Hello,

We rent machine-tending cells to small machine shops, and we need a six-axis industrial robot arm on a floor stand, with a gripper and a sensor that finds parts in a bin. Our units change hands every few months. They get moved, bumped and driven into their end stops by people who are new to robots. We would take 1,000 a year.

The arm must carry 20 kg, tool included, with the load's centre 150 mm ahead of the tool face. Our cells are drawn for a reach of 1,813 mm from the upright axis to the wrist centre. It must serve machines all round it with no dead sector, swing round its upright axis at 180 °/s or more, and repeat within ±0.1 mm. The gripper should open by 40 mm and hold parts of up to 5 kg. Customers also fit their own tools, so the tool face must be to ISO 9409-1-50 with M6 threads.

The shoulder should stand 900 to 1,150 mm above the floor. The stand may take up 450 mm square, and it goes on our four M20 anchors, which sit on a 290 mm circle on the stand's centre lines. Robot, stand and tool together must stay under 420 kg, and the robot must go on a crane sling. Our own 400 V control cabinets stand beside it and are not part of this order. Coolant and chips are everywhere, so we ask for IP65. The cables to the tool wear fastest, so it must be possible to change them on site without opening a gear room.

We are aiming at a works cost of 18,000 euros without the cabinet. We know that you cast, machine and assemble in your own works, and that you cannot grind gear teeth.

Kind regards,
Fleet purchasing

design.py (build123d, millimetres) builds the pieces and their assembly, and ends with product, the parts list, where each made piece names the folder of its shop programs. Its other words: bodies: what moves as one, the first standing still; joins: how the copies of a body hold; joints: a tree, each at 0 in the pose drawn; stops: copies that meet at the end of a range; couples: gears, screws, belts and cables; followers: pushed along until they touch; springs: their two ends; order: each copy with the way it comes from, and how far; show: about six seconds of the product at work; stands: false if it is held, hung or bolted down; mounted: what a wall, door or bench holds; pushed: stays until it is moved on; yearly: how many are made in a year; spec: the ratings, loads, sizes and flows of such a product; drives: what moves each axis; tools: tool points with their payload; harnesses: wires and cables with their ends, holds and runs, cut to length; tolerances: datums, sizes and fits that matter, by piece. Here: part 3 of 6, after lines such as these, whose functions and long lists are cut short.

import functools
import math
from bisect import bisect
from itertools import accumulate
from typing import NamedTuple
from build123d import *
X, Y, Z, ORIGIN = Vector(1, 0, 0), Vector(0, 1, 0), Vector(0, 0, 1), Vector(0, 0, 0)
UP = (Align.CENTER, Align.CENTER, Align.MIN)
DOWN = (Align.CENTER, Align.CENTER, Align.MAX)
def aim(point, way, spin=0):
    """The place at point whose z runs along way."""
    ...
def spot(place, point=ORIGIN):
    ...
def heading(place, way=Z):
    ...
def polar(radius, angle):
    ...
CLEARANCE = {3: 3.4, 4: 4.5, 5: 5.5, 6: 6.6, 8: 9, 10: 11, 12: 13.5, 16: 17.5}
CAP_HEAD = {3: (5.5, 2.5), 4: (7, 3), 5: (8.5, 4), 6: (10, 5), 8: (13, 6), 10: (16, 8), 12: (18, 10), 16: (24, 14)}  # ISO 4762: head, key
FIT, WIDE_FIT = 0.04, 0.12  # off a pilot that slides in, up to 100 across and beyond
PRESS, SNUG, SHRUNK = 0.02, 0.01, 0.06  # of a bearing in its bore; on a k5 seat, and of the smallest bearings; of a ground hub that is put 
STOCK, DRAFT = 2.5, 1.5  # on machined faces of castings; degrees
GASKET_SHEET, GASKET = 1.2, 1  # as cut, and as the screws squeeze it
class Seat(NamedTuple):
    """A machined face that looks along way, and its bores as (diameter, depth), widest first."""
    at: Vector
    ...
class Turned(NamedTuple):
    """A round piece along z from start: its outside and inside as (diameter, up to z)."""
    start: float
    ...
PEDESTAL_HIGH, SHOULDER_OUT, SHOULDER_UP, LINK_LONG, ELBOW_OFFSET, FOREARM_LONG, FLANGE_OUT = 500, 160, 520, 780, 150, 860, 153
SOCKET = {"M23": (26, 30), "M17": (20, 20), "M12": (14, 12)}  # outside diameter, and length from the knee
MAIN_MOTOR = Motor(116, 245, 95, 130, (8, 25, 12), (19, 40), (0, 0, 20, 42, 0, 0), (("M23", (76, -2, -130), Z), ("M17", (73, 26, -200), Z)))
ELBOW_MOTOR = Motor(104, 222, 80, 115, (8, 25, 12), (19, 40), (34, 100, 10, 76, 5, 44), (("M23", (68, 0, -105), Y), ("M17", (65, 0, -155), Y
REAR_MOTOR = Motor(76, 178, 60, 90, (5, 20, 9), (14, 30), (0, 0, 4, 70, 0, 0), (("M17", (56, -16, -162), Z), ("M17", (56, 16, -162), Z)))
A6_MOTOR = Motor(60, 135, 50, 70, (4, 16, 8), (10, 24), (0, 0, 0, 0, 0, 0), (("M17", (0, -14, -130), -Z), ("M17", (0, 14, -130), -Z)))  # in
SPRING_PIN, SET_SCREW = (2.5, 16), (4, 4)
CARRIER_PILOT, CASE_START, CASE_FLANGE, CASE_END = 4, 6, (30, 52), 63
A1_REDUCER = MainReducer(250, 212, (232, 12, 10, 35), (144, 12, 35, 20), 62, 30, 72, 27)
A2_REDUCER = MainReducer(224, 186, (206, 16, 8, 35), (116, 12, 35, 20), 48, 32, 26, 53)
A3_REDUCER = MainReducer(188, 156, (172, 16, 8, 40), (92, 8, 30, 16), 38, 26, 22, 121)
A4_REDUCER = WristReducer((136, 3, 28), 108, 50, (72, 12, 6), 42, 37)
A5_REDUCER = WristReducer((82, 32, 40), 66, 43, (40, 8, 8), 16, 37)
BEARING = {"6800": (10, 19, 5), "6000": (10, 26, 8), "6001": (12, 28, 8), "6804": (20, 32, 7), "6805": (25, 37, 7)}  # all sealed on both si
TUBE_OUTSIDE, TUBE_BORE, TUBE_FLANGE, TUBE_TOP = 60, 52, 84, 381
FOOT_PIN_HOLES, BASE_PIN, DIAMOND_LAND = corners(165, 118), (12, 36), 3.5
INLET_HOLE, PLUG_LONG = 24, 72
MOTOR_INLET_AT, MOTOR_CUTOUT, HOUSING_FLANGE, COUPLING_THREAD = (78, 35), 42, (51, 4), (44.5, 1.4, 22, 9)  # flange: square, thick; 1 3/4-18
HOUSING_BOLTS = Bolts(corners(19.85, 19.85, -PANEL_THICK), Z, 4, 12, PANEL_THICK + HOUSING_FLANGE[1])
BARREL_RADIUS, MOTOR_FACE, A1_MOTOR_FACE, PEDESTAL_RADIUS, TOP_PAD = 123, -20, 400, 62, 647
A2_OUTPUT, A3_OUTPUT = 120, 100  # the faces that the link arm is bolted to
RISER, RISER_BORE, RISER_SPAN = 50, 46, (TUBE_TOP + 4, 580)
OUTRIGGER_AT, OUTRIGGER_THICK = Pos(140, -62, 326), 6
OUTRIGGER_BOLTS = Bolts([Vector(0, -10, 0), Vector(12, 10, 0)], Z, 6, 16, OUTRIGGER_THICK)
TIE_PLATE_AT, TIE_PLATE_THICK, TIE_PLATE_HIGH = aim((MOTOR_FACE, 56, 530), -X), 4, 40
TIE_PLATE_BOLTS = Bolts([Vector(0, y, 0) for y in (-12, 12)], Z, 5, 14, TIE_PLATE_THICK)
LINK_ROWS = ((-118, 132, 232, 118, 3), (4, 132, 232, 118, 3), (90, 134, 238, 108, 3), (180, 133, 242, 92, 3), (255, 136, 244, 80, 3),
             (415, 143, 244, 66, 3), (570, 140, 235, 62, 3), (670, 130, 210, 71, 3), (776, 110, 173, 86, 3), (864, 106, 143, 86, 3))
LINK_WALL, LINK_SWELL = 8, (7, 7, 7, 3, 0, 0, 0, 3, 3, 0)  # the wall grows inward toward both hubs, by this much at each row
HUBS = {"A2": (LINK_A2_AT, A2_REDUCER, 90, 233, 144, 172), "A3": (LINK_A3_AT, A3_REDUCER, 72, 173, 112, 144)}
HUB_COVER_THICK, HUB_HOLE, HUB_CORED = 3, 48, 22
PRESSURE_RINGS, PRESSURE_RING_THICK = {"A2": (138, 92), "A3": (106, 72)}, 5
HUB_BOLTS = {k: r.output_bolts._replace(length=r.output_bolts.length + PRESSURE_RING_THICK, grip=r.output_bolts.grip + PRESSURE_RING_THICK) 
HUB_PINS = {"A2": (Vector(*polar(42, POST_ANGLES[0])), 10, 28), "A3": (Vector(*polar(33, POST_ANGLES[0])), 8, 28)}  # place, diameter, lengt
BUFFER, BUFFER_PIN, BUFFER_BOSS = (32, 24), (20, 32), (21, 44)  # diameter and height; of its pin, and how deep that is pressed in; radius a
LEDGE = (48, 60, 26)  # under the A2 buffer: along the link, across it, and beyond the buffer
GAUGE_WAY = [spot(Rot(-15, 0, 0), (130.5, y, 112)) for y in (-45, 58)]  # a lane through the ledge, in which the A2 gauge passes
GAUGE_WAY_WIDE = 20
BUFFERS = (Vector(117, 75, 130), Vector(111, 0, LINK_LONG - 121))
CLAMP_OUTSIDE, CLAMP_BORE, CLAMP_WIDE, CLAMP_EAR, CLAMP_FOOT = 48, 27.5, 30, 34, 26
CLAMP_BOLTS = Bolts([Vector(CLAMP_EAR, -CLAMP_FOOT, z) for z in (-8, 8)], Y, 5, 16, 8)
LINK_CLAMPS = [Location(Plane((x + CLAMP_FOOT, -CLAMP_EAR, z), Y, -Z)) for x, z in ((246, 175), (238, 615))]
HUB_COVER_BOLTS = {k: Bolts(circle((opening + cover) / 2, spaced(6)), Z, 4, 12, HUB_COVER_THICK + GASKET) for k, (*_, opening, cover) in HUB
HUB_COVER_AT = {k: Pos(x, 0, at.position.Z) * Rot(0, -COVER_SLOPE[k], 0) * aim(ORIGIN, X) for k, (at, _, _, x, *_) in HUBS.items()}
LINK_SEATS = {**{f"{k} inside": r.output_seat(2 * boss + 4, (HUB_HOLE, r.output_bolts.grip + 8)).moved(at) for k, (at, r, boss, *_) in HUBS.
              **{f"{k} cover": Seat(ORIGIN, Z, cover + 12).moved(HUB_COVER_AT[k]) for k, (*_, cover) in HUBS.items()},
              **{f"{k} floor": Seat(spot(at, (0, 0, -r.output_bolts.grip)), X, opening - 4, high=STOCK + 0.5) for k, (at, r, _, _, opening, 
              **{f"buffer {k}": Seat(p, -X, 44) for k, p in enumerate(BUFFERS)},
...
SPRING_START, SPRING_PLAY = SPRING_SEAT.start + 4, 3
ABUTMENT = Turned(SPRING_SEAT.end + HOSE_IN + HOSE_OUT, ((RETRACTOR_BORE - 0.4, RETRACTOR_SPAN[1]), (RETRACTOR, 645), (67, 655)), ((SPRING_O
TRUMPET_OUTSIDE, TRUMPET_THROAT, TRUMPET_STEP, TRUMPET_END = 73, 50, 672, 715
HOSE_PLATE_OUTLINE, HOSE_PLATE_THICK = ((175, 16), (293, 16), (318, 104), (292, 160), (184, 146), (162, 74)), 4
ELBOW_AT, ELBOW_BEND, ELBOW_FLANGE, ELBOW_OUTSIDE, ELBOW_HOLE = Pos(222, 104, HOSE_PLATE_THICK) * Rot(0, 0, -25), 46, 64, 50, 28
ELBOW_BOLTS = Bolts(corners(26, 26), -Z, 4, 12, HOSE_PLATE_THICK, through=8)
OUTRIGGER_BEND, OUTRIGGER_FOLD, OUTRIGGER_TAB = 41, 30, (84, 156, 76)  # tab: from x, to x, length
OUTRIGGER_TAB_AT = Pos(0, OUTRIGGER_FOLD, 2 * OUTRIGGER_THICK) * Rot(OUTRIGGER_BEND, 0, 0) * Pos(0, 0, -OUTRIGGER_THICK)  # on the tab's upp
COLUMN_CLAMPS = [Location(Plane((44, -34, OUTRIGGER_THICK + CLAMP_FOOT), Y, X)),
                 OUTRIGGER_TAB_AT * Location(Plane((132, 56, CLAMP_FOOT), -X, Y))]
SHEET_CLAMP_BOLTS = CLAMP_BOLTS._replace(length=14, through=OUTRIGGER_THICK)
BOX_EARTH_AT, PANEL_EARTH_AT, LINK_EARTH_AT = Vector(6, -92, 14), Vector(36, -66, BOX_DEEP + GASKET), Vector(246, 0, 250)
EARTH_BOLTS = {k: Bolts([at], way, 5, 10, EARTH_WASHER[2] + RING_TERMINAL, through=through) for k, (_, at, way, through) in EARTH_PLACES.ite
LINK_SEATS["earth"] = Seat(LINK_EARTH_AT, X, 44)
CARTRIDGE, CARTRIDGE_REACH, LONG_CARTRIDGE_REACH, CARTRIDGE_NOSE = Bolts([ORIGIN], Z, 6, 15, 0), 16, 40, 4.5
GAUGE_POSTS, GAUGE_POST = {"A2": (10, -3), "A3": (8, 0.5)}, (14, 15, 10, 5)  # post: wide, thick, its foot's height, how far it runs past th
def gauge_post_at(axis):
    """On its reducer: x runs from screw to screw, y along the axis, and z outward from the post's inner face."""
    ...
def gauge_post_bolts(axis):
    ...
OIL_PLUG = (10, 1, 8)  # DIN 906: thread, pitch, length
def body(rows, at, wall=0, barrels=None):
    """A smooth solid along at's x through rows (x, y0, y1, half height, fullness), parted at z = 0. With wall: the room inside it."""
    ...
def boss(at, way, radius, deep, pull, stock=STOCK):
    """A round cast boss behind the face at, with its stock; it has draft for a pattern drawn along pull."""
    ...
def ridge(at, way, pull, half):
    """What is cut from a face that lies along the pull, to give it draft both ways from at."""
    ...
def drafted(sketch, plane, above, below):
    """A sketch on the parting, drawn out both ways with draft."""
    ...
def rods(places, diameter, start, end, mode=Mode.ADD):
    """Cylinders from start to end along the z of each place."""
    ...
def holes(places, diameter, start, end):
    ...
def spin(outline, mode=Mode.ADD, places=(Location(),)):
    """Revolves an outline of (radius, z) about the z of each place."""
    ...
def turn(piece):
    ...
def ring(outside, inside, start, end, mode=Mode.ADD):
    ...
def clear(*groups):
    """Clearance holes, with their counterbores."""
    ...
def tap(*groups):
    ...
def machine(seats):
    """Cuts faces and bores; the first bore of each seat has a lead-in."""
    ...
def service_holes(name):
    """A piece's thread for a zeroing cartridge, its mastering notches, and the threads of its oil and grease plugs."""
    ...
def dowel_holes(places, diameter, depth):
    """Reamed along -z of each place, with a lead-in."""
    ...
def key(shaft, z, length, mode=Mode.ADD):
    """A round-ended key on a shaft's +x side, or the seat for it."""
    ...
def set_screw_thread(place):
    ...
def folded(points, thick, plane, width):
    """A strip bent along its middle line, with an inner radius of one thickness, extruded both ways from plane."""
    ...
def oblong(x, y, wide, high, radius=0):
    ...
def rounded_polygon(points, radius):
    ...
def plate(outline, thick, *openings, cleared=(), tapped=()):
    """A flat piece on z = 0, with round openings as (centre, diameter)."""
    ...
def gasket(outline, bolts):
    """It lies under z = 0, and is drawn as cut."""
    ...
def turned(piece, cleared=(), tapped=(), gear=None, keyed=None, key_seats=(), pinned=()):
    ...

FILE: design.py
TIE_PLATE_LINE = [(MOTOR_FACE - TIE_PLATE_THICK / 2, TIE_PLATE_AT.position.Y + 14), *((x, (RISER + TIE_PLATE_THICK) / 2) for x in (MOTOR_FACE - TIE_PLATE_THICK / 2, 10))]
TIE_PLATE_PLANE = Plane.XY.offset(TIE_PLATE_AT.position.Z)


def make_tie_plate():
    """An angle that ties the cable riser to the shoulder."""
    with BuildPart() as angle:
        add(folded(TIE_PLATE_LINE, TIE_PLATE_THICK, TIE_PLATE_PLANE, TIE_PLATE_HIGH))
        clear(TIE_PLATE_BOLTS.moved(TIE_PLATE_AT))
    return angle.part


def make_cable_riser():
    with BuildPart() as riser:
        ring(RISER, RISER_BORE, *RISER_SPAN)
    return riser.part


OUTRIGGER_OUTLINE = ((-11, 21), (-11, -22), (16, -56), (64, -56), (OUTRIGGER_TAB[1], 10), (OUTRIGGER_TAB[1], 160), (OUTRIGGER_TAB[0], 160), (OUTRIGGER_TAB[0], 21))
OUTRIGGER_LINE = [(-60, OUTRIGGER_THICK / 2), (OUTRIGGER_FOLD + 1.5 * OUTRIGGER_THICK * math.tan(math.radians(OUTRIGGER_BEND / 2)), OUTRIGGER_THICK / 2),
                  tuple(spot(OUTRIGGER_TAB_AT, (0, OUTRIGGER_TAB[2], -OUTRIGGER_THICK / 2)))[1:]]
OUTRIGGER_THREADS = [SHEET_CLAMP_BOLTS.moved(c) for c in COLUMN_CLAMPS]


def make_outrigger():
    """Carries the two conduit clamps of the column."""
    with BuildPart() as outrigger:
        add(folded(OUTRIGGER_LINE, OUTRIGGER_THICK, Plane.YZ, 400))
        extrude(rounded_polygon(OUTRIGGER_OUTLINE, 4), 100, dir=Z, mode=Mode.INTERSECT)
        clear(OUTRIGGER_BOLTS)
        tap(*OUTRIGGER_THREADS)
    return outrigger.part


def stop_block_angle(axis):
    """From the reducer's x to the middle of its stop block, and from there to each stop face."""
    return STOP_BLOCKS[axis][4]


def stop_block_bolts(axis):
    """The case screws that hold a stop block."""
    reducer, _, _, thick, angle = STOP_BLOCKS[axis]
    return reducer.case_bolts.only(STOP_SCREWS[axis], thick - STOP_SUNK)._replace(sunk=STOP_SUNK).moved(Rot(0, 0, -angle))


def stop_block_outline(axis):
    reducer, wide, reach, _, angle = STOP_BLOCKS[axis]
    pitch_circle, count, *_ = reducer.case_screws
    half = 180 * len(STOP_SCREWS[axis]) / count - 3
    with BuildSketch() as outline:
        Circle(pitch_circle / 2 + STOP_FOOT)
        Polygon((0, 0), *(polar(reach, k * half / 2) for k in range(-2, 3)), align=None, mode=Mode.INTERSECT)
        Polygon(*(spot(Rot(0, 0, side * abs(angle)), (x, side * wide / 2)) for side in (-1, 1) for x in (reach, 0)[::side]), align=None)
        Circle(reducer.pilot / 2 - 3, mode=Mode.SUBTRACT)
        fillet(outline.vertices().filter_by(lambda v: abs(v.Y) > 1), 3)
    return outline.sketch


def stop_block(axis):
    with BuildPart() as block:
        extrude(Plane.XY.offset(CASE_FLANGE[0]) * stop_block_outline(axis), STOP_BLOCKS[axis][3], dir=-Z)
        clear(stop_block_bolts(axis))
    return block.part


def make_a2_stop_block():
    return stop_block("A2")


def make_a3_stop_block():
    return stop_block("A3")


def gauge_post_holes(axis):
    """Its two screws, and the thread of its cartridge."""
    bolts = gauge_post_bolts(axis)
    return (bolts._replace(points=[p - Z * (CASE_FLANGE[1] - CASE_FLANGE[0]) for p in bolts.points], grip=GAUGE_POST[2]).moved(gauge_post_at(axis).inverse()),
            CARTRIDGE._replace(through=GAUGE_POST[1]).moved(Pos(0, GAUGE_POSTS[axis][1], GAUGE_POST[1])))


def gauge_post_outline(axis):
    wide, _, foot, beyond = GAUGE_POST
    with BuildSketch() as outline:
        with Locations((0, CASE_FLANGE[0])):
            Rectangle(2 * gauge_post_holes(axis)[0].points[1].X + 16, foot, align=(Align.CENTER, Align.MAX))
            Rectangle(wide, CASE_FLANGE[0] - GAUGE_POSTS[axis][1] + beyond, align=(Align.CENTER, Align.MAX))
        fillet(outline.vertices(), 1.5)
    return outline.sketch


def gauge_post(axis):
    screw_holes, thread = gauge_post_holes(axis)
    return plate(gauge_post_outline(axis), GAUGE_POST[1], cleared=[screw_holes], tapped=[thread])


def make_a2_gauge_post():
    return gauge_post("A2")


def make_a3_gauge_post():
    return gauge_post("A3")


# ---------------------------------------------------------------- link arm

ALONG_LINK = Plane(ORIGIN, Z, Y)


def link_body(rows=LINK_ROWS, wall=0):
    return body(rows, ALONG_LINK, wall, (LINK_ROWS[0][3], LINK_ROWS[-1][3]))


def link_pads():
    """Solid metal under the covers, the reducers' screws, the clamps, the earth screw and the A3 buffer."""
    pads = [*(boss(spot(c, (CLAMP_EAR, -CLAMP_FOOT, 0)), X, 18, 20, Y) for c in LINK_CLAMPS), boss(LINK_EARTH_AT, X, 9, 16, Y), boss(BUFFERS[1], -X, *BUFFER_BOSS, Y)]
    for k, (at, reducer, radius, _, _, cover) in HUBS.items():
        pads += [boss(spot(at, (0, 0, CARRIER_PILOT)), -X, radius, CARRIER_PILOT + reducer.output_bolts.grip + 10, Y), boss(HUB_COVER_AT[k].position, heading(HUB_COVER_AT[k]), cover / 2 + 1, 16, Y)]
    return pads


def link_ledge():
    at = BUFFERS[0]
    return drafted(oblong(at.Z, at.X + LEDGE[1] / 2 - 5, *LEDGE[:2], 5), ALONG_LINK, at.Y + LEDGE[2], 0)


def link_skin():
    with BuildPart() as skin:
        add(link_body())
        for pad in (*link_pads(), link_ledge()):
            add(pad)
    return skin.part


def link_room():
    """The core, which stands in the openings of both hubs."""
    rows = [(z, inner + swell, outer - swell, half - swell, n) for (z, inner, outer, half, n), swell in zip(LINK_ROWS, LINK_SWELL)]
    with BuildPart() as room:
        add(link_body(rows, LINK_WALL))
        for pad in (*link_pads(), boss(BUFFERS[0], -X, *BUFFER_BOSS, Y)):
            add(pad, mode=Mode.SUBTRACT)
        with Locations((A2_OUTPUT + 10, LINK_ROWS[0][3], 0)):  # feeds the hub from its riser
            Sphere(42, mode=Mode.SUBTRACT)
        for at, reducer, _, x, opening, _ in HUBS.values():
            floor, out = -reducer.output_bolts.grip - STOCK, at.position.X - x - 44
            spin([(0, 30), (HUB_CORED / 2, 28), (HUB_CORED / 2, floor), (opening / 2, floor), (opening / 2, out), (0, out - 8)], places=[at])
    return room.part


def make_link_arm():
    with BuildPart() as link:
        add(link_skin())
        add(link_room(), mode=Mode.SUBTRACT)
        machine(LINK_SEATS)
        clear(*(reducer.output_bolts.moved(at) for at, reducer, *_ in HUBS.values()))
        tap(EARTH_BOLTS["link"], *(HUB_COVER_BOLTS[k].moved(HUB_COVER_AT[k]) for k in HUBS), *(CLAMP_BOLTS.moved(c) for c in LINK_CLAMPS))
        dowel_holes([aim(p, -X) for p in BUFFERS], *BUFFER_PIN)
        for k, (at, reducer, *_) in HUBS.items():
            dowel_holes([at * Pos(HUB_PINS[k][0])], HUB_PINS[k][1] + PRESS, reducer.output_bolts.grip + 1)
        start, end = GAUGE_WAY
        with BuildSketch(Plane((start + end) / 2, end - start, -X)):
            SlotCenterToCenter((end - start).length, GAUGE_WAY_WIDE)
        extrude(amount=30, mode=Mode.SUBTRACT)
        service_holes("link")
    return link.part


def pressure_ring(axis):
    outside, inside = PRESSURE_RINGS[axis]
    return plate(Circle(outside / 2) - Circle(inside / 2), PRESSURE_RING_THICK, *((p, CLEARANCE[HUB_BOLTS[axis].size]) for p in HUB_BOLTS[axis].points))


def make_a2_pressure_ring():
    return pressure_ring("A2")


def make_a3_pressure_ring():
    return pressure_ring("A3")


def hub_gasket(axis):
    *_, opening, cover = HUBS[axis]
    return gasket(Circle(cover / 2) - Circle(opening / 2), HUB_COVER_BOLTS[axis])


def make_shoulder_gasket():
    return hub_gasket("A2")


def make_elbow_gasket():
    return hub_gasket("A3")


def make_shoulder_cover():
    return plate(Circle(HUBS["A2"][5] / 2), HUB_COVER_THICK, cleared=[HUB_COVER_BOLTS["A2"]])


def make_elbow_cover():
    return plate(Circle(HUBS["A3"][5] / 2), HUB_COVER_THICK, cleared=[HUB_COVER_BOLTS["A3"]])


# ---------------------------------------------------------------- arm

ALONG_BEAM = Plane(ORIGIN, Y, X)
REAR_LEDGE, REAR_WALL = -43, 22  # the motors' face is milled down to here


def elbow_barrel():
    slope, seat, rim = math.tan(math.radians(DRAFT)), A3_OUTPUT - CASE_FLANGE[1] + STOCK, ELBOW_RADIUS + ELBOW_RIM * math.tan(math.radians(DRAFT))
    with BuildPart() as drum:
        with BuildSketch(Plane((0, 0, -ELBOW_OFFSET), Y, -Z)):
            Polygon((0, ELBOW_RIM), (rim, ELBOW_RIM), (ELBOW_RADIUS, 0), (ELBOW_RADIUS - slope * seat, seat), (0, seat), align=None)
        revolve(axis=Axis((0, 0, -ELBOW_OFFSET), X))
        fillet(drum.edges().filter_by(GeomType.CIRCLE).sort_by(Axis.X)[0], 9)
    return drum.part


def arm_flange():
    return boss(Vector(0, FRONT_FACE, 0), Y, ARM_RADIUS, 27, X)

def arm_skin():
    seat, elbow = A3_OUTPUT - CASE_FLANGE[1] + STOCK, aim((0, 0, -ELBOW_OFFSET), X)
    hose_plate = ARM_SEATS["hose plate"].at
    with BuildPart() as skin:
        add(body(BEAM_ROWS, ALONG_BEAM))
        add(ridge(Vector(0, REAR_FACE - 4, 0), -Y, X, 100), mode=Mode.SUBTRACT)
        add(body(KEEL_ROWS, ALONG_BEAM))
        for part in (elbow_barrel(), arm_flange(), boss(ARM_SEATS["clamp"].at, -Z, 15, 12, X), boss(KEEL_HOLE_AT, -X, 24, 12, X)):
            add(part)
        add(drafted(oblong(HATCH_AT.Y, HATCH_AT.Z - 19, HATCH_SIZE[1] + 2, 45, 2), Plane.YZ, HATCH_SIZE[0] / 2, HATCH_SIZE[0] / 2))
        add(drafted(oblong(hose_plate.Y, hose_plate.Z, 84, 27, 12), Plane.YZ, 0, STOCK - hose_plate.X))
        add(drafted(oblong(ARM_EARTH_AT.Y, ARM_EARTH_AT.Z + 6, 18, 12 + 2 * STOCK + 1, 3), Plane.YZ, 0, 10 - ARM_EARTH_AT.X))
        spin([(0, 3), (ELBOW_ROOM - 8, 3), (ELBOW_ROOM - 2, 9), (ELBOW_ROOM + 0.5, seat), (0, seat)], Mode.SUBTRACT, [elbow])
        spin([(0, MOTOR_FACE - STOCK), (ELBOW_RECESS - 6, MOTOR_FACE - STOCK), (ELBOW_RECESS, ELBOW_RIM), (ELBOW_RECESS, ELBOW_RIM - 1), (0, ELBOW_RIM - 1)], Mode.SUBTRACT, [elbow])
    return skin.part


def arm_room():
    """The core, which stands in the front opening and in the hatch."""
    with BuildPart() as room:
        add(body([(REAR_FACE + REAR_WALL, -46, *BEAM_ROWS[0][2:]), *BEAM_ROWS[1:]], ALONG_BEAM, ARM_WALL))
        add(body([*KEEL_ROWS[1:-1], (208, -55, *KEEL_ROWS[-1][2:])], ALONG_BEAM, ARM_WALL))
        add(elbow_barrel(), mode=Mode.SUBTRACT)
        add(arm_flange(), mode=Mode.SUBTRACT)
        with BuildSketch(ALONG_ARM * Pos(0, 0, 290)):  # for the side shafts
            Ellipse(ARM_MOUTH / 2 - 2, 40)
        extrude(amount=30)
        spin([(0, 290), (36, 290), (ARM_MOUTH / 2 - 2, FRONT_FACE - 15), (ARM_MOUTH / 2 - 2, FRONT_FACE + 40), (0, FRONT_FACE + 46)], places=[ALONG_ARM])
        with BuildSketch(Plane((0, HATCH_AT.Y, 20))):
            RectangleRounded(HATCH_SIZE[0] - 2 * HATCH_WALL, HATCH_SIZE[1] - 2 * HATCH_WALL, 12)
        extrude(amount=HATCH_AT.Z)
    return room.part


def make_arm_housing():
    with BuildPart() as arm:
        add(arm_skin())
        add(arm_room(), mode=Mode.SUBTRACT)
        with Locations((0, REAR_FACE, REAR_LEDGE)):
            Box(200, 10, 100, align=(Align.CENTER, Align.MAX, Align.MIN), mode=Mode.SUBTRACT)
        machine(ARM_SEATS)
        tap(A3_REDUCER.case_bolts.moved(A3_AT), A3_MOTOR_THREADS, *(REAR_MOTOR.bolts.moved(at) for at in REAR_MOTORS_AT.values()),
            CASE_BOLTS, DRESS_BOLTS, HOSE_PLATE_BOLTS.moved(HOSE_PLATE_AT), ARM_CLAMP_BOLTS.moved(ARM_CLAMP), EARTH_BOLTS["arm"])
        dowel_holes([CASE_PIN_AT], CASE_PIN[0], CASE_PIN[1] / 2)
        service_holes("arm")
    return arm.part


FROM_ARM = ALONG_ARM.inverse()
CASE_HOLES = CASE_BOLTS.moved(FROM_ARM)
CASE_SEATS = {side: Seat(Vector(side * WRIST_CENTRES, 0, GEAR_CASE.end), Z, 0, tuple((d, GEAR_CASE.end - z) for d, z in (
    (PINION_ROOM, GEAR_FLOOR), (BEARING["6001"][1] - PRESS, SHAFT_BEARING_AT), (SHAFT_SEAL[1], SHAFT_SEAL_AT), (SHAFT_HOLE, GEAR_CASE.start - 1)))) for side in (-1, 1)}
CASE_PIN_HOLE = FROM_ARM * CASE_PIN_AT * Rot(180, 0, 0)


def make_gear_case():
    with BuildPart() as case:
        turn(GEAR_CASE)
        machine(CASE_SEATS)
        holes([(seat.at.X, 0) for seat in CASE_SEATS.values()], CIRCLIP[0], SHAFT_BEARING_END, SHAFT_BEARING_END + CIRCLIP_GROOVE)
        dowel_holes([CASE_PIN_HOLE], CASE_PIN[0] + PRESS, CASE_PIN[1] / 2 + 1)
        clear(CASE_HOLES)
        tap(A6_MOTOR.bolts.moved(FROM_ARM * A6_MOTOR_AT))
        service_holes("gear case")
    return case.part


FOREARM_SEATS = {"rear": Seat(Vector(0, 0, CASE_FRONT), -Z, 150, ((ARM_MOUTH, WHEEL_SEAL_AT - CASE_FRONT), (WHEEL_SEAL[1], WHEEL_SEAL_AT - CASE_FRONT + WHEEL_SEAL[2]), (WHEEL_SEAL[0] + 4, 20))),
                 "front": Seat(Vector(0, 0, FOREARM_FRONT), Z, 150, ((A4_REDUCER.pilot, A4_REDUCER.length - A4_REDUCER.flange[2] + 1),))}
FOREARM_TURNED = FOREARM_ROWS[0][0] - 3  # flange and neck are turned up to here
FOREARM_CORED, FOREARM_HOLLOW, FOREARM_BULKHEAD = 40, 94, FOREARM_FLANGE + 2  # the bulkhead closes the gear room
FOREARM_PAD = GAUGE_PADS["A4"].moved(FROM_ARM)
DRESS_SEAT = Seat(Vector(0, sum(DRESS_PAD[1:]) / 2, DRESS_UNDER), Z, 64).moved(FROM_ARM)
DRIVER_HOLES, DRIVER_DEPTH = [Vector(p.X, p.Y, FOREARM_FRONT) for p in CASE_HOLES.points], FOREARM_FRONT - FOREARM_ROWS[3][0]
# a shallow spot takes off the feather edge where each of these holes leaves the flare, but for the one under the pad
DRIVER_SPOT, DRIVER_SPOTS = 9, [aim(out * 63.5 + Z * 629, out) for out in (Vector(p.X, p.Y).normalized() for p in DRIVER_HOLES) if out != DRESS_SEAT.way]


def forearm_skin():
    rows, wide = [(r, z) for z, r in FOREARM_ROWS], ARM_RADIUS + STOCK
    with BuildPart() as skin:
        with BuildSketch(Plane.XZ):
            with BuildLine():
                Polyline(rows[-1], (ARM_RADIUS, FOREARM_FRONT + 6), (0, FOREARM_FRONT + 6), (0, CASE_FRONT - 6), (wide, CASE_FRONT - 6), (wide, FOREARM_FLANGE + STOCK),
                         (FOREARM_NECK + STOCK + 2, FOREARM_FLANGE + 6), rows[0])
                Spline(*rows, tangents=((-0.06, 1), (0, 1)))
            make_face()
        revolve(axis=Axis.Z)
        for seat in FOREARM_SEATS.values():
            add(ridge(seat.at + seat.way * 3.3, seat.way, X, 80), mode=Mode.SUBTRACT)
        add(drafted(oblong(0, FOREARM_PAD.at.Z, *GAUGE_PAD, 4), Plane.YZ.offset(10 - ARM_RADIUS), 0, 11 + STOCK))
        across, start, end = DRESS_PAD
        add(drafted(oblong(DRESS_SEAT.at.Y - STOCK + 13, DRESS_SEAT.at.Z, 26, end - start, 2), Plane.YZ, across / 2, across / 2))
    return skin.part


def forearm_room():
    bore = A4_REDUCER.pilot / 2 - STOCK
    with BuildPart() as room:
        spin([(0, CASE_FRONT - 46), (FOREARM_CORED / 2, CASE_FRONT - 40), (FOREARM_CORED / 2, FOREARM_BULKHEAD), (FOREARM_HOLLOW / 2 - 4, FOREARM_BULKHEAD + 1),
              (FOREARM_HOLLOW / 2, FOREARM_BULKHEAD + 5), (FOREARM_HOLLOW / 2, FOREARM_ROWS[0][0]), *((r - FOREARM_WALL, z) for z, r in FOREARM_ROWS[1:4]), (bore, 630),
              (bore, FOREARM_FRONT + 40), (0, FOREARM_FRONT + 46)])
    return room.part


def make_forearm():
    with BuildPart() as forearm:
        add(forearm_skin())
        add(forearm_room(), mode=Mode.SUBTRACT)
        machine({**FOREARM_SEATS, "gauge": FOREARM_PAD, "dress plate": DRESS_SEAT})
        spin([(ARM_RADIUS, CASE_FRONT), (80, CASE_FRONT), (80, FOREARM_TURNED), (FOREARM_NECK, FOREARM_TURNED), (FOREARM_NECK, FOREARM_FLANGE), (ARM_RADIUS, FOREARM_FLANGE)], Mode.SUBTRACT)
        clear(CASE_HOLES)
        holes(DRIVER_HOLES, DRIVER_HOLE, 0, -DRIVER_DEPTH)
        spin([(0, -0.3 * DRIVER_SPOT), (DRIVER_SPOT / 2, 0), (DRIVER_SPOT / 2, 6), (0, 6)], Mode.SUBTRACT, DRIVER_SPOTS)
        tap(A4_CASE_BOLTS.moved(FROM_ARM * A4_AT), GAUGE_BAR_BOLTS.moved(FROM_ARM * GAUGE_BARS_AT["A4"]), DRESS_PAD_BOLTS.moved(FROM_ARM))
    return forearm.part


GAUGE_BAR_THREAD = CARTRIDGE._replace(through=GAUGE_BAR[1]).moved(Pos(0, 0, GAUGE_BAR[1]))


def make_gauge_bar():
    (wide, thick, beyond), last = GAUGE_BAR, GAUGE_BAR_BOLTS.points[0].X
    return plate(oblong(last / 2, 0, 2 * beyond - last, wide, 2), thick, cleared=[GAUGE_BAR_BOLTS], tapped=[GAUGE_BAR_THREAD])


def make_connecting_shaft():
    return turned(CONNECTING_SHAFT, tapped=[WRIST_PINION_BOLT], key_seats=CONNECTING_KEYS.values())


def make_rear_sleeve():
    return turned(REAR_SLEEVE, keyed=REAR_MOTOR.shaft[0])


def make_a6_sleeve():
    return turned(A6_SLEEVE, tapped=[set_screw_thread(A6_SET_SCREW_AT)], keyed=A6_MOTOR.shaft[0], pinned=[A6_SLEEVE_PIN])


def make_wrist_pinion():
    return turned(WRIST_PINION, gear=WRIST_PINION_TEETH, keyed=12)


def make_a4_wheel():
    return turned(A4_WHEEL, gear=WRIST_WHEEL_TEETH)


def make_a5_wheel():
    return turned(A5_WHEEL, gear=WRIST_WHEEL_TEETH, keyed=20)


def make_a4_tube():
    return turned(A4_TUBE, key_seats=[A4_KEY])


def make_a5_tube():
    return turned(A5_TUBE, key_seats=A5_KEYS)


A6_PINS = (A6_SLEEVE_PIN, APEX - BEVEL_PIN)


def make_a6_shaft():
    return turned(A6_SHAFT, pinned=A6_PINS)


# ---------------------------------------------------------------- wrist

def leg_outline(big=LEG_ROUND, small=LEG_NECK):
    """The side of the fork: x toward the wrist centre at 0."""
    blend = Vector(-math.sqrt((big + LEG_BLEND) ** 2 - (small + LEG_BLEND) ** 2), small + LEG_BLEND)
    upper = (blend.normalized() * big, Vector(blend.X, small), Vector(CROSS_AT, small))
    lower = [Vector(p.X, -p.Y) for p in upper]
    with BuildSketch() as outline:
        with BuildLine():
            ThreePointArc(lower[0], (big, 0), upper[0])
            RadiusArc(*upper[:2], LEG_BLEND)
            Line(*upper[1:])
            ThreePointArc(upper[2], (CROSS_AT - small, 0), lower[2])
            Line(lower[2], lower[1])
            RadiusArc(lower[1], lower[0], LEG_BLEND)
        make_face()
    return outline.sketch


FORK_HOLES = FORK_BOLTS.moved(Pos(0, -FOREARM_LONG, 0) * A4_AT)


def fork_skin():
    with BuildPart() as leg:
        extrude(Plane.YZ.offset(LEG_INSIDE) * leg_outline(), LEG_OUTSIDE + 6 - LEG_INSIDE, dir=X)
        fillet(leg.edges().group_by(Axis.X)[0], LEG_EDGE)
        for x, way in ((LEG_INSIDE + 0.05, -X), (LEG_OUTSIDE + 3, X)):
            add(ridge(Vector(x, CROSS_AT / 2, 0), way, Z, 110), mode=Mode.SUBTRACT)
    with BuildPart() as skin:
        add([leg.part, leg.part.mirror(Plane.YZ)])
        rods([aim((0, CROSS_AT, 0), X)], 2 * FORK_WAIST, -LEG_INSIDE - LEG_EDGE, LEG_INSIDE + LEG_EDGE)
        add(body([(y, -half, half, high, n) for y, half, high, n in ROOT_ROWS], Plane(ORIGIN, Y, Z)))
        add(ridge(Vector(0, FORK_FACE - STOCK - 0.5, 0), -Y, Z, FORK_FLANGE + 4), mode=Mode.SUBTRACT)
        add(drafted(oblong(-LEG_INSIDE - GAUGE_LUG[0] / 2 - 0.5, A5_GAUGE_AT.position.Y - 6, GAUGE_LUG[0] - 1, GAUGE_LUG[1] + 6, 3), Plane.XY, GAUGE_LUG[2] / 2, GAUGE_LUG[2] / 2))
    return skin.part


def fork_room():
    """The cores: one through both legs, and a T for the bevel gears."""
    with BuildPart() as room:
        for y, bore in ((0, A5_REDUCER.pilot), (CROSS_AT, SLEEVE.outside[0][0])):
            r, out = bore / 2 - 2, LEG_OUTSIDE + 26
            spin([(0, -out - 3), (r, -out), (r, out), (0, out + 3)], places=[aim((0, y, 0), X)])
        spin([(0, FORK_FACE - 29), (20.5, FORK_FACE - 26), (20.5, CROSS_AT), (0, CROSS_AT)], places=[ALONG_ARM])
    return room.part


def make_fork():
    with BuildPart() as fork:
        add(fork_skin())
        add(fork_room(), mode=Mode.SUBTRACT)
        machine(FORK_SEATS)
        clear(FORK_HOLES)
        tap(*(A5_CASE_BOLTS.moved(at) for at in (A5_AT, RING_AT)), *(SLEEVE_BOLTS.moved(at) for at in CROSS_PLACES.values()), *(COVER_BOLTS.moved(at) for at in COVER_AT),
            *(IDLER_BOLT.moved(at) for at in BELT_PLACES))
        service_holes("fork")
    return fork.part


def cover_outlines(big, small):
    """Of the dome and of the ridge, whose round end lies just inside the dome."""
    with BuildSketch() as dome:
        Circle(big)
    return dome.sketch, leg_outline(big - 1, small)


def cover_opening():
    return Sketch() + cover_outlines(*COVER_OPENING)


def cover_shape(big, small, inside):
    blocks = []
    for outline, (deep, *edges) in zip(cover_outlines(big, small), (COVER_DOME, COVER_RIDGE)):
        with BuildPart() as block:
            extrude(Plane.XY.offset(-COVER_STOCK) * outline, deep - COVER_WALL * inside + COVER_STOCK, dir=Z, taper=DRAFT)
            fillet(block.edges().group_by(Axis.Z)[-1], edges[inside])
        blocks.append(block.part)
    return blocks[0] + blocks[1]


def cover_skin():
    return cover_shape(LEG_ROUND, LEG_NECK, False)


def cover_room():
    with BuildPart() as room:
        add(cover_shape(*COVER_OPENING, True))
        for at in SCALLOP_PADS:
            add(boss(at, -Z, COVER_SCALLOP / 2 + SCALLOP_WALL, COVER_RIDGE[0], Z, COVER_STOCK), mode=Mode.SUBTRACT)
        add(drafted(cover_opening(), Plane.XY.offset(-COVER_STOCK), 0, 12))
    return room.part


COVER_SEATS = {"joint": Seat(Vector(CROSS_AT / 2, 0, 0), -Z, 230)}


def make_side_cover():
    with BuildPart() as cover:
        add(cover_skin())
        add(cover_room(), mode=Mode.SUBTRACT)
        machine(COVER_SEATS)
        clear(COVER_BOLTS)
        holes(COVER_SCALLOPS, COVER_SCALLOP, COVER_BOLTS.grip - GASKET, COVER_DOME[0])
    return cover.part


def make_cover_gasket():
    return gasket(leg_outline() - cover_opening(), COVER_BOLTS)


def head_skin():
    with BuildPart() as skin:
        for side in (-1, 1):
            add(boss(Vector(side * HEAD_HALF, 0, 0), side * X, HEAD_ROUND, HEAD_HALF, Z))
        add(boss(Vector(0, NOSE_FACE, 0), Y, NOSE_RADIUS, NOSE_FACE, Z))
        pad = GAUGE_PADS["A6"].at
        add(drafted(oblong(pad.X + STOCK - 5, pad.Y, 10, GAUGE_PAD[1], 2), Plane.XY, GAUGE_PAD[0] / 2, GAUGE_PAD[0] / 2))
        stop = SWIVEL_STOP_AT.position
        add(drafted(oblong(0, stop.Y, SWIVEL_STOP_SIZE[0] + 2, SWIVEL_STOP_PAD + 2, 3), Plane.XY.offset(stop.Z + 10), 0, 10 + STOCK))
    return skin.part


def head_room():
    with BuildPart() as room:
        spin([(0, -HEAD_HALF - 24), (10, -HEAD_HALF - 22), (10, -12), (13, -12), (13, HEAD_HALF + 22), (0, HEAD_HALF + 24)], places=[aim(ORIGIN, X)])
        spin([(0, 0), (16, 0), (16, BEVEL_BACK + 1), (21.5, BEVEL_BACK + 1), (21.5, 68), (29, 68), (29, NOSE_FACE + 40), (0, NOSE_FACE + 43)], places=[ALONG_ARM])
    return room.part


def make_head():
    with BuildPart() as head:
        add(head_skin())
        add(head_room(), mode=Mode.SUBTRACT)
        machine(HEAD_SEATS)
        tap(HEAD_BOLTS.moved(A5_AT), TRUNNION_BOLTS.moved(aim(ORIGIN, X)), SLEEVE_BOLTS.moved(ALONG_ARM), A6_CASE_BOLTS.moved(A6_AT), GAUGE_BAR_BOLTS.moved(GAUGE_BARS_AT["A6"]),
            SWIVEL_STOP_BOLTS.moved(SWIVEL_STOP_AT))
        service_holes("head")
    return head.part


def make_bearing_sleeve():
    return turned(SLEEVE, cleared=[SLEEVE_BOLTS])


def make_sleeve_shim():
    (seat, _), (outside, _), _ = SLEEVE.outside
    return plate(Circle(outside / 2) - Circle((seat + FIT + 0.2) / 2), SHIM, *(((p.X, p.Y), CLEARANCE[SLEEVE_BOLTS.size]) for p in SLEEVE_BOLTS.points))


def make_trunnion():
    return turned(TRUNNION, cleared=[TRUNNION_BOLTS])


def make_bearing_ring():
    return turned(BEARING_RING, cleared=[A5_CASE_BOLTS])


def make_cross_shaft():
    return turned(CROSS_SHAFT, tapped=[PULLEY_BOLT], key_seats=[PULLEY_KEY], pinned=[BEVEL_PIN])


def make_trunnion_shaft():
    return turned(TRUNNION_SHAFT, tapped=[PULLEY_BOLT], key_seats=[PULLEY_KEY], pinned=[BEVEL_PIN])


def make_tool_flange():
    with BuildPart() as flange:
        turn(TOOL_FLANGE)
        clear(FLANGE_BOLTS)
        tap(FLANGE_THREADS)
        holes([FLANGE_PIN_AT], FLANGE_PIN[0], 0, -FLANGE_PIN[1] / 2)
        service_holes("flange")
    return flange.part


# ---------------------------------------------------------------- tool and hose package

TOOL_HOLES = FLANGE_THREADS.only((0, 2, 4, 6)).moved(Pos(0, 0, -FLANGE_THICK))
TOOL_BOLTS, TOOL_PIN_AT = TOOL_HOLES.only(range(4), SWIVEL_LONG), FLANGE_PIN_AT - Z * FLANGE_THICK
TOOL_SEATS = {"recess": Seat(Vector(0, 0, -TOOL_RECESS), -Z, 0, ((63, TOOL_RECESS),))}


def tool_plate_outline():
    with BuildSketch() as outline:
        Rectangle(*TOOL_PLATE_SIZE)
        Rectangle(TOOL_POST, TOOL_POST_TOP, align=(Align.CENTER, Align.MAX))
        fillet(outline.vertices().filter_by(lambda v: v.Y > 1 - TOOL_POST_TOP), 9)
    return outline.sketch


def make_tool_plate():
    with BuildPart() as adapter:
        extrude(Plane.XY.offset(-TOOL_RECESS) * tool_plate_outline(), TOOL_PLATE_THICK + TOOL_RECESS, dir=Z)
        machine(TOOL_SEATS)
        clear(TOOL_HOLES, RAIL_BOLTS)
        holes([TOOL_PIN_AT], FLANGE_PIN[0] + PRESS, -1, TOOL_PLATE_THICK + 1)
        tap(GRIPPER_BOLTS)
    return adapter.part


FINGER_AT = Pos(-FINGER_THICK / 2, 0, 0) * Location(Plane.YZ)
FINGER_HOLES = FINGER_BOLTS.moved(FINGER_AT.inverse())


def make_finger():
    return plate(rounded_polygon(FINGER_OUTLINE, 2), FINGER_THICK, cleared=[FINGER_HOLES])


RAIL_THREADS = RAIL_BOLTS.moved(RAIL_AT.inverse() * ADAPTER)


def rail_outline():
    with BuildSketch() as outline:
        Polygon(*RAIL_OUTLINE, align=None)
        Polygon(*RAIL_WINDOW, align=None, mode=Mode.SUBTRACT)
        fillet(outline.vertices().filter_by(lambda v: v.X > 1), 3)
    return outline.sketch


def make_sensor_rail():
    return plate(rail_outline(), RAIL_THICK, cleared=[SENSOR_BOLTS], tapped=[RAIL_THREADS])


BRACKET_KNEE = (BRACKET_FACE - BRACKET_THICK / 2, BRACKET_TOP - BRACKET_THICK / 2)
BRACKET_LINE = [(BRACKET_KNEE[0], BRACKET_HEEL), BRACKET_KNEE, (TOOL_HOLDER_BOLTS.points[0].Y - 14, BRACKET_KNEE[1])]


def make_swivel_bracket():
    """Carries the hose holder on the feed-through's ring; its heel meets the stop."""
    with BuildPart() as bracket:
        add(folded(BRACKET_LINE, BRACKET_THICK, Plane.YZ, BRACKET_WIDE))
        clear(BRACKET_BOLTS, TOOL_HOLDER_BOLTS)
    return bracket.part


def make_swivel_stop():
    (front, back), (wide, thick) = SWIVEL_STOP_SPAN, SWIVEL_STOP_SIZE
    return plate(oblong(0, (front + back) / 2, wide, back - front, 2), thick, cleared=[SWIVEL_STOP_BOLTS])


def dress_outline():
    (left, right), (back, front), (out, long) = DRESS_SIDES, DRESS_SPAN, DRESS_LUG
    with BuildSketch() as outline:
        add(oblong((left + right) / 2, (back + front) / 2, right - left, front - back))
        add(oblong(out / 2, ARM_HOLDER_AT.position.Y, -out, long))
        fillet(outline.vertices(), 6)
        with Locations(TIE_SLOTS):
            SlotOverall(*TIE_SLOT[::-1], rotation=90, mode=Mode.SUBTRACT)
    return outline.sketch


DRESS_AT = Pos(0, 0, DRESS_UNDER)


def make_hatch_gasket():
    middle, (wide, long) = HATCH_AT.Y, HATCH_SIZE
    return gasket(oblong(0, middle, wide, long, 2) - oblong(0, middle, wide - 2 * HATCH_WALL, long - 2 * HATCH_WALL, 12), DRESS_BOLTS)

def make_dress_plate():
    """Closes the arm's hatch and carries the hose retractor."""
    own = DRESS_AT.inverse()
    return plate(dress_outline(), DRESS_THICK, cleared=[DRESS_BOLTS.moved(own), DRESS_PAD_BOLTS.moved(own)], tapped=[STRUT_BOLTS.moved(own), FOOT_BOLTS.moved(own)])


STRUT_TIP, STRUT_LEVELS = ARM_HOLDER_AT.position.X - HOLDER_FOOT[0] / 2 - 4, (DRESS_TOP + STRUT_THICK / 2, ARM_HOLDER_AT.position.Z - HOLDER_FOOT[1] - STRUT_THICK / 2)
STRUT_LINE = [(x, STRUT_LEVELS[k // 2]) for k, x in enumerate((*STRUT_KNEES, STRUT_TIP))]


def make_strut():
    """A cranked flat bar that holds the hose out from the arm."""
    (root, tip), (first, second) = STRUT_WIDE, (Vector(x, ARM_HOLDER_AT.position.Y, z) for x, z in STRUT_LINE[1:3])
    slope = second - first
    edge = ((-100, root), (6, root), (slope.length - 6, tip), (slope.length + 100, tip))
    with BuildPart() as strut:
        add(folded(STRUT_LINE, STRUT_THICK, Plane.XZ, 1000))
        with BuildSketch(Plane(first, slope, slope.cross(Y))):
            Polygon(*((x, side * wide / 2) for side in (1, -1) for x, wide in edge[::side]), align=None)
        extrude(amount=100, both=True, mode=Mode.INTERSECT)
        clear(STRUT_BOLTS, HOLDER_BOLTS.moved(ARM_HOLDER_AT))
    return strut.part


def make_hose_plate():
    return plate(rounded_polygon(HOSE_PLATE_OUTLINE, 5), HOSE_PLATE_THICK, (ELBOW_AT.position - Z * HOSE_PLATE_THICK, ELBOW_HOLE), cleared=[HOSE_PLATE_BOLTS, ELBOW_BOLTS.moved(ELBOW_AT)])


FOOT_HOLES = FOOT_BOLTS.moved(RETRACTOR_AT.inverse())
HEAD_HOLES = [Vector(p.X, RETRACTOR_HIGH, p.Y) for p in DRESS_BOLTS.points if p.Y > RETRACTOR_SPAN[0]]


def retractor_section():
    (inner, outer, thick), (keel, wall) = RETRACTOR_LEG, RETRACTOR_KEEL
    with BuildSketch() as profile:
        Circle(RETRACTOR / 2)
        Rectangle(keel, RETRACTOR_BORE / 2 + wall, align=(Align.CENTER, Align.MIN))
        for side in (-1, 1):
            Polygon(*[(side * x, y) for x, y in ((inner, 0), (inner + thick, 0), (inner + thick, RETRACTOR_HIGH - thick), (outer, RETRACTOR_HIGH - thick),
                                                 (outer, RETRACTOR_HIGH), (inner, RETRACTOR_HIGH))][::side], align=None)
        fillet(profile.vertices().filter_by(lambda v: v.Y > 1), 1)
        Circle(RETRACTOR_BORE / 2, mode=Mode.SUBTRACT)
    return profile.sketch


def make_retractor_tube():
    with BuildPart() as tube:
        extrude(Plane.XY.offset(RETRACTOR_SPAN[0]) * retractor_section(), RETRACTOR_SPAN[1] - RETRACTOR_SPAN[0], dir=Z)
        clear(FOOT_HOLES)
        holes([aim(p, -Y) for p in HEAD_HOLES], HEAD_HOLE, -1, RETRACTOR_LEG[2] + 1)
        tap(KEEL_BOLTS)
    return tube.part


def retractor_end(piece, screw):
    with BuildPart() as end:
        turn(piece)
        holes([aim(Z * screw.Z, Y)], CLEARANCE[KEEL_BOLTS.size], 0, RETRACTOR / 2)
    return end.part


def make_guide_ring():
    return retractor_end(GUIDE_RING, KEEL_BOLTS.points[0])


def make_abutment():
    return retractor_end(ABUTMENT, KEEL_BOLTS.points[1])


SPRING_FITTED = SPRING_END - SPRING_START - HOSE_IN


def make_return_spring():
    with BuildPart() as spring:
        ring(SPRING_OUTSIDE, SPRING_OUTSIDE - 2 * SPRING_WIRE, 0, SPRING_FITTED)
    return spring.part


# ---------------------------------------------------------------- bought: standard parts

@functools.cache
def cap_screw(size, length):
    head, across = CAP_HEAD[size]
    tip = min(0.12 * size, 0.6)
    with BuildPart() as screw:
        spin([(0, -length), (size / 2 - tip, -length), (size / 2, tip - length), (size / 2, 0), (head / 2, 0), (head / 2, 0.9 * size), (head / 2 - 0.09 * size, size), (0, size)])
        with BuildSketch(Plane.XY.offset(size)):
            RegularPolygon(across / 2, 6, major_radius=False)
        extrude(amount=-0.55 * size, mode=Mode.SUBTRACT)
    return screw.part


@functools.cache
def plain_ring(outside, inside, high):
    with BuildPart() as part:
        ring(outside, inside, 0, high)
    return part.part


def bearing_rings(number):
    """A deep groove ball bearing, without its balls."""
    bore, outside, wide = BEARING[number]
    split = bore + 0.32 * (outside - bore)
    return plain_ring(split, bore, wide), plain_ring(outside, split + 0.5, wide)


def dowel(diameter, length):
    return turned(Turned(0, ((diameter, length),)))


def diamond_pin():
    """Its upper half is relieved toward +x and -x, where the round pin stands."""
    diameter, length = BASE_PIN
    with BuildPart() as pin:
        turn(Turned(0, ((diameter + PRESS, length / 2), (diameter, length))))
        with BuildSketch(Plane.XY.offset(length / 2)):
            Circle(diameter)
            Polygon(*((side * x * diameter, side * y * diameter) for side in (1, -1) for x, y in ((0.36, 0), (DIAMOND_LAND / diameter / 2, 0.5), (-DIAMOND_LAND / diameter / 2, 0.5))), align=None, mode=Mode.SUBTRACT)
        extrude(amount=length, mode=Mode.SUBTRACT)
    return pin.part


HEX_NUT = {4: (7, 3.2), 5: (8, 4.7)}  # ISO 4032: across flats, height


@functools.cache
def hex_nut(size):
    across, high = HEX_NUT[size]
    with BuildPart() as nut:
        with BuildSketch():
            RegularPolygon(across / 2, 6, major_radius=False)
        extrude(amount=high)
        spin([(size / 2, 0), (across / 2, 0), (0.6 * across, 0.08 * across), (0.6 * across, high - 0.08 * across), (across / 2, high), (size / 2, high)], Mode.INTERSECT)
    return nut.part


def circlip():
    outside, inside, thick = CIRCLIP
    with BuildPart() as clip:
        ring(outside, inside, 0, thick)
        Box(5, outside, thick, align=(Align.CENTER, Align.MIN, Align.MIN), mode=Mode.SUBTRACT)
    return clip.part


def parallel_key(shaft, length):
    with BuildPart() as part:
        key(shaft, 0, length)
    return part.part


def spring_pin():
    diameter, length = SPRING_PIN
    return turned(Turned(-length / 2, ((diameter, length / 2),), ((0.6 * diameter, length / 2),), 0.2))


def set_screw(size, length):
    with BuildPart() as screw:
        spin([(0, 0), (size / 2, 0), (size / 2, 0.5 - length), (size / 2 - 0.5, -length), (0, -length)])
        with BuildSketch():
            RegularPolygon(size / 4, 6, major_radius=False)
        extrude(amount=-0.375 * size, mode=Mode.SUBTRACT)
    return screw.part


# the O-rings lie in grooves of the spigots, and of the A1 carrier round the cable tube; they are squeezed by a fifth
CORD, MOTOR_GROOVE, REDUCER_GROOVE, TUBE_GROOVE = 2.5, 2.5, CASE_FLANGE[1] + 5, 5
O_RINGS = {"Main motor seal": MAIN_MOTOR.spigot - 1.6 * CORD, "Elbow motor seal": ELBOW_MOTOR.spigot - 1.6 * CORD, "Inner motor seal": A6_MOTOR.spigot - 1.6 * CORD, "Cable tube seal": TUBE_OUTSIDE - 0.4 * CORD,
           **{f"A{k} reducer seal": r.pilot - 1.6 * CORD for k, r in enumerate((A1_REDUCER, A2_REDUCER, A3_REDUCER), 1)}}  # their bores


def o_ring(name):
    with BuildPart() as seal:
        Torus((O_RINGS[name] + CORD) / 2, CORD / 2)
    return seal.part


def o_ring_groove(spigot, z, beyond=1):
    ring(spigot + beyond, spigot - 1.6 * CORD, z - 0.62 * CORD, z + 0.62 * CORD, Mode.SUBTRACT)


def lip_seal(bore, outside, high):
    """Its open side, toward the oil, is z = 0; the rubber jacket is larger than its bore."""
    wide = (outside + SEAL_JACKET - bore) / 2
    with BuildPart() as seal:
        spin([(bore / 2 + r * wide, z * high) for r, z in ((1, 0), (1, 1), (0.15, 1), (-0.025, 0.25), (0.2, 0.125), (0.4, 0.75), (0.75, 0.75), (0.75, 0))])
    return seal.part


def oil_plug():
    with BuildPart() as plug:
        Cylinder(OIL_PLUG[0] / 2, OIL_PLUG[2], align=DOWN)
        with BuildSketch():
            RegularPolygon(2.5, 6, major_radius=False)
        extrude(amount=-4, mode=Mode.SUBTRACT)
    return plug.part


def zeroing_cartridge(reach):
    """With its cap on, and its sprung pin drawn back."""
    with BuildPart() as cartridge:
        rods([ORIGIN], CARTRIDGE.size, -CARTRIDGE.length, 0)
        rods([ORIGIN], CARTRIDGE_NOSE, -reach, 0)
        with BuildSketch():
            RegularPolygon(4, 6, major_radius=False)
        extrude(amount=4)
        rods([ORIGIN], 7, 4, 10)
    return cartridge.part


def rubber_buffer():
    (diameter, high), (pin, deep) = BUFFER, BUFFER_PIN
    with BuildPart() as pad:
        Cylinder(diameter / 2, high, align=UP)
        fillet(pad.edges().sort_by(Axis.Z)[-1], 2)
        turn(Turned(1 - deep, ((pin + SHRUNK, 1),)))
    return pad.part


def grommet():
    return turned(Turned(-9, ((KEEL_HOLE, 0), (KEEL_HOLE + 10, 3)), ((KEEL_HOLE - 6, 3),), 1))


def conduit_clamp():
    with BuildPart() as clamp:
        with BuildSketch():
            Circle(CLAMP_OUTSIDE / 2)
            with Locations((-8, -CLAMP_FOOT)):
                Rectangle(CLAMP_EAR + 16, CLAMP_BOLTS.grip, align=(Align.MIN, Align.MIN))
            Circle(CLAMP_BORE / 2, mode=Mode.SUBTRACT)
        extrude(amount=CLAMP_WIDE / 2, both=True)
        clear(CLAMP_BOLTS)
    return clamp.part


def hose_holder():
    with BuildPart() as holder:
        with BuildSketch(Plane.XZ):
            Circle(HOLDER_OUTSIDE / 2)
            Rectangle(*HOLDER_FOOT, align=(Align.CENTER, Align.MAX))
            Circle(HOSE / 2, mode=Mode.SUBTRACT)
        extrude(amount=HOLDER_WIDE / 2, both=True)
        chamfer(holder.edges().filter_by(GeomType.CIRCLE).filter_by(lambda e: e.radius < HOSE / 2 + 1), 7)
        tap(HOLDER_BOLTS)
    return holder.part


def swivel_holder():
    (mouth, shoulder, front), r, own = BELL_SPAN, BELL_OUTSIDE / 2, TOOL_HOLDER_AT.inverse()
    with BuildPart() as holder:
        with BuildSketch():
            with BuildLine():
                ThreePointArc(*BELL)
                Polyline(BELL[-1], (r - 2, mouth), (r, mouth + 2), (r, mouth + 12), (r - 2, mouth + 14), (r - 2, mouth + 24), (r, mouth + 26), (r, mouth + 36), (r - 6, mouth + 40),
                         (HOSE / 2 + 14, shoulder + 4), (HOSE / 2 + 12, front), (HOSE / 2, front), BELL[0])
            make_face()
        revolve(axis=Axis.Y)
        with Locations(own * Pos(0, TOOL_HOLDER_BOLTS.points[0].Y, BRACKET_TOP)):
            Box(BRACKET_WIDE, 26, 12, align=UP)
        tap(TOOL_HOLDER_BOLTS.moved(own))
    return holder.part


def hose_protector():
    outside, wide = PROTECTOR
    with BuildPart() as protector:
        ring(outside, HOSE, -wide / 2, wide / 2)
        fillet(protector.edges().filter_by(GeomType.CIRCLE).filter_by(lambda e: e.radius > HOSE / 2 + 1), 6)
    return protector.part


def spring_seat():
    with BuildPart() as seat:
        turn(SPRING_SEAT)
        ring(SPRING_OUTSIDE + SPRING_PLAY, SPRING_OUTSIDE - 2 * SPRING_WIRE - SPRING_PLAY, SPRING_START, SPRING_SEAT.end, Mode.SUBTRACT)
    return seat.part


def hose_trumpet():
    """It is stretched over the abutment's spigot."""
    (_, start), (spigot, seat) = ABUTMENT.outside[-2:]
    r, bore, throat = TRUMPET_OUTSIDE / 2, spigot / 2 - 0.3, TRUMPET_THROAT / 2
    with BuildPart() as trumpet:
        with BuildSketch(Plane.XZ):
            with BuildLine():
                Polyline((throat, seat), (bore, seat), (bore, start), (RETRACTOR / 2, start), (RETRACTOR / 2, TRUMPET_STEP - 1), (r, TRUMPET_STEP), (r - 1, TRUMPET_END - 6))
                ThreePointArc((r - 1, TRUMPET_END - 6), (r - 4.5, TRUMPET_END), (r - 8.5, TRUMPET_END - 4))
                RadiusArc((r - 8.5, TRUMPET_END - 4), (throat, seat), -300)
            make_face()
        revolve(axis=Axis.Z)
    return trumpet.part


def swivel_rotor():
    """With the pin that clocks the tool."""
    with BuildPart() as rotor:
        turn(SWIVEL_ROTOR)
        holes(TOOL_HOLES.points, CLEARANCE[TOOL_HOLES.size], 0, SWIVEL_LONG)
        holes([TOOL_PIN_AT], FLANGE_PIN[0] + PRESS, 0, FLANGE_PIN[1] / 2 + 1)
        rods([TOOL_PIN_AT], FLANGE_PIN[0], SWIVEL_LONG, SWIVEL_LONG + FLANGE_PIN[1] / 2)
    return rotor.part


def swivel_ring():
    with BuildPart() as brushes:
        turn(SWIVEL_RING)
        with Locations((0, -SWIVEL_LUG, SWIVEL_RING.start)):
            Box(BRACKET_WIDE, 18, SWIVEL_RING.end - SWIVEL_RING.start, align=(Align.CENTER, Align.MIN, Align.MIN))
        rods(SWIVEL_SOCKETS.values(), SOCKET["M12"][0], -2, SOCKET["M12"][1])
        tap(BRACKET_BOLTS.moved(TOOL.inverse()))
    return brushes.part


ELBOW_MOUTH = aim((ELBOW_BEND + 20, 0, ELBOW_BOLTS.through + ELBOW_BEND), X)


def hose_elbow():
    with BuildPart() as elbow:
        extrude(oblong(0, 0, ELBOW_FLANGE, ELBOW_FLANGE, 6), ELBOW_BOLTS.through, dir=Z)
        holes([ORIGIN], ELBOW_HOLE, 0, ELBOW_BOLTS.through)
        tap(ELBOW_BOLTS)
        with BuildSketch(Plane.XY.offset(ELBOW_BOLTS.through)):
            Circle(ELBOW_OUTSIDE / 2)
            Circle(ELBOW_HOLE / 2, mode=Mode.SUBTRACT)
        revolve(axis=Axis((ELBOW_BEND, 0, ELBOW_BOLTS.through), Y), revolution_arc=90)
        spin([(ELBOW_HOLE / 2, -20), (ELBOW_OUTSIDE / 2 + 2, -20), (ELBOW_OUTSIDE / 2, 0), (HOSE / 2, 0), (HOSE / 2, -18), (ELBOW_HOLE / 2, -18)], places=[ELBOW_MOUTH])
    return elbow.part


INLET_INSIDE, INLET_OUTSIDE = 16, 14


def panel_socket():
    """An M23 receptacle: the panel's outer face is z = 0."""
    return turned(Turned(-INLET_INSIDE, ((INLET_HOLE, 0), (32, 3), (23, INLET_OUTSIDE))))


def socket_nut():
    with BuildPart() as nut:
        with BuildSketch():
            RegularPolygon(14, 6, major_radius=False)
            Circle(INLET_HOLE / 2, mode=Mode.SUBTRACT)
        extrude(amount=-4)
    return nut.part


def cable_plug():
    return turned(Turned(4, ((30, 24), (26, 54), (29, 62), (20, PLUG_LONG)), ((23, INLET_OUTSIDE), (0, PLUG_LONG)), 1))


def motor_socket():
    """A receptacle with a square flange: the panel's outer face is z = 0."""
    (square, thick), (thread, _, end, _) = HOUSING_FLANGE, COUPLING_THREAD
    with BuildPart() as housing:
        extrude(oblong(0, 0, square, square, 5), thick, dir=Z)
        turn(Turned(-INLET_INSIDE, ((MOTOR_CUTOUT - 1, 1), (thread, end))))
        clear(HOUSING_BOLTS)
    return housing.part
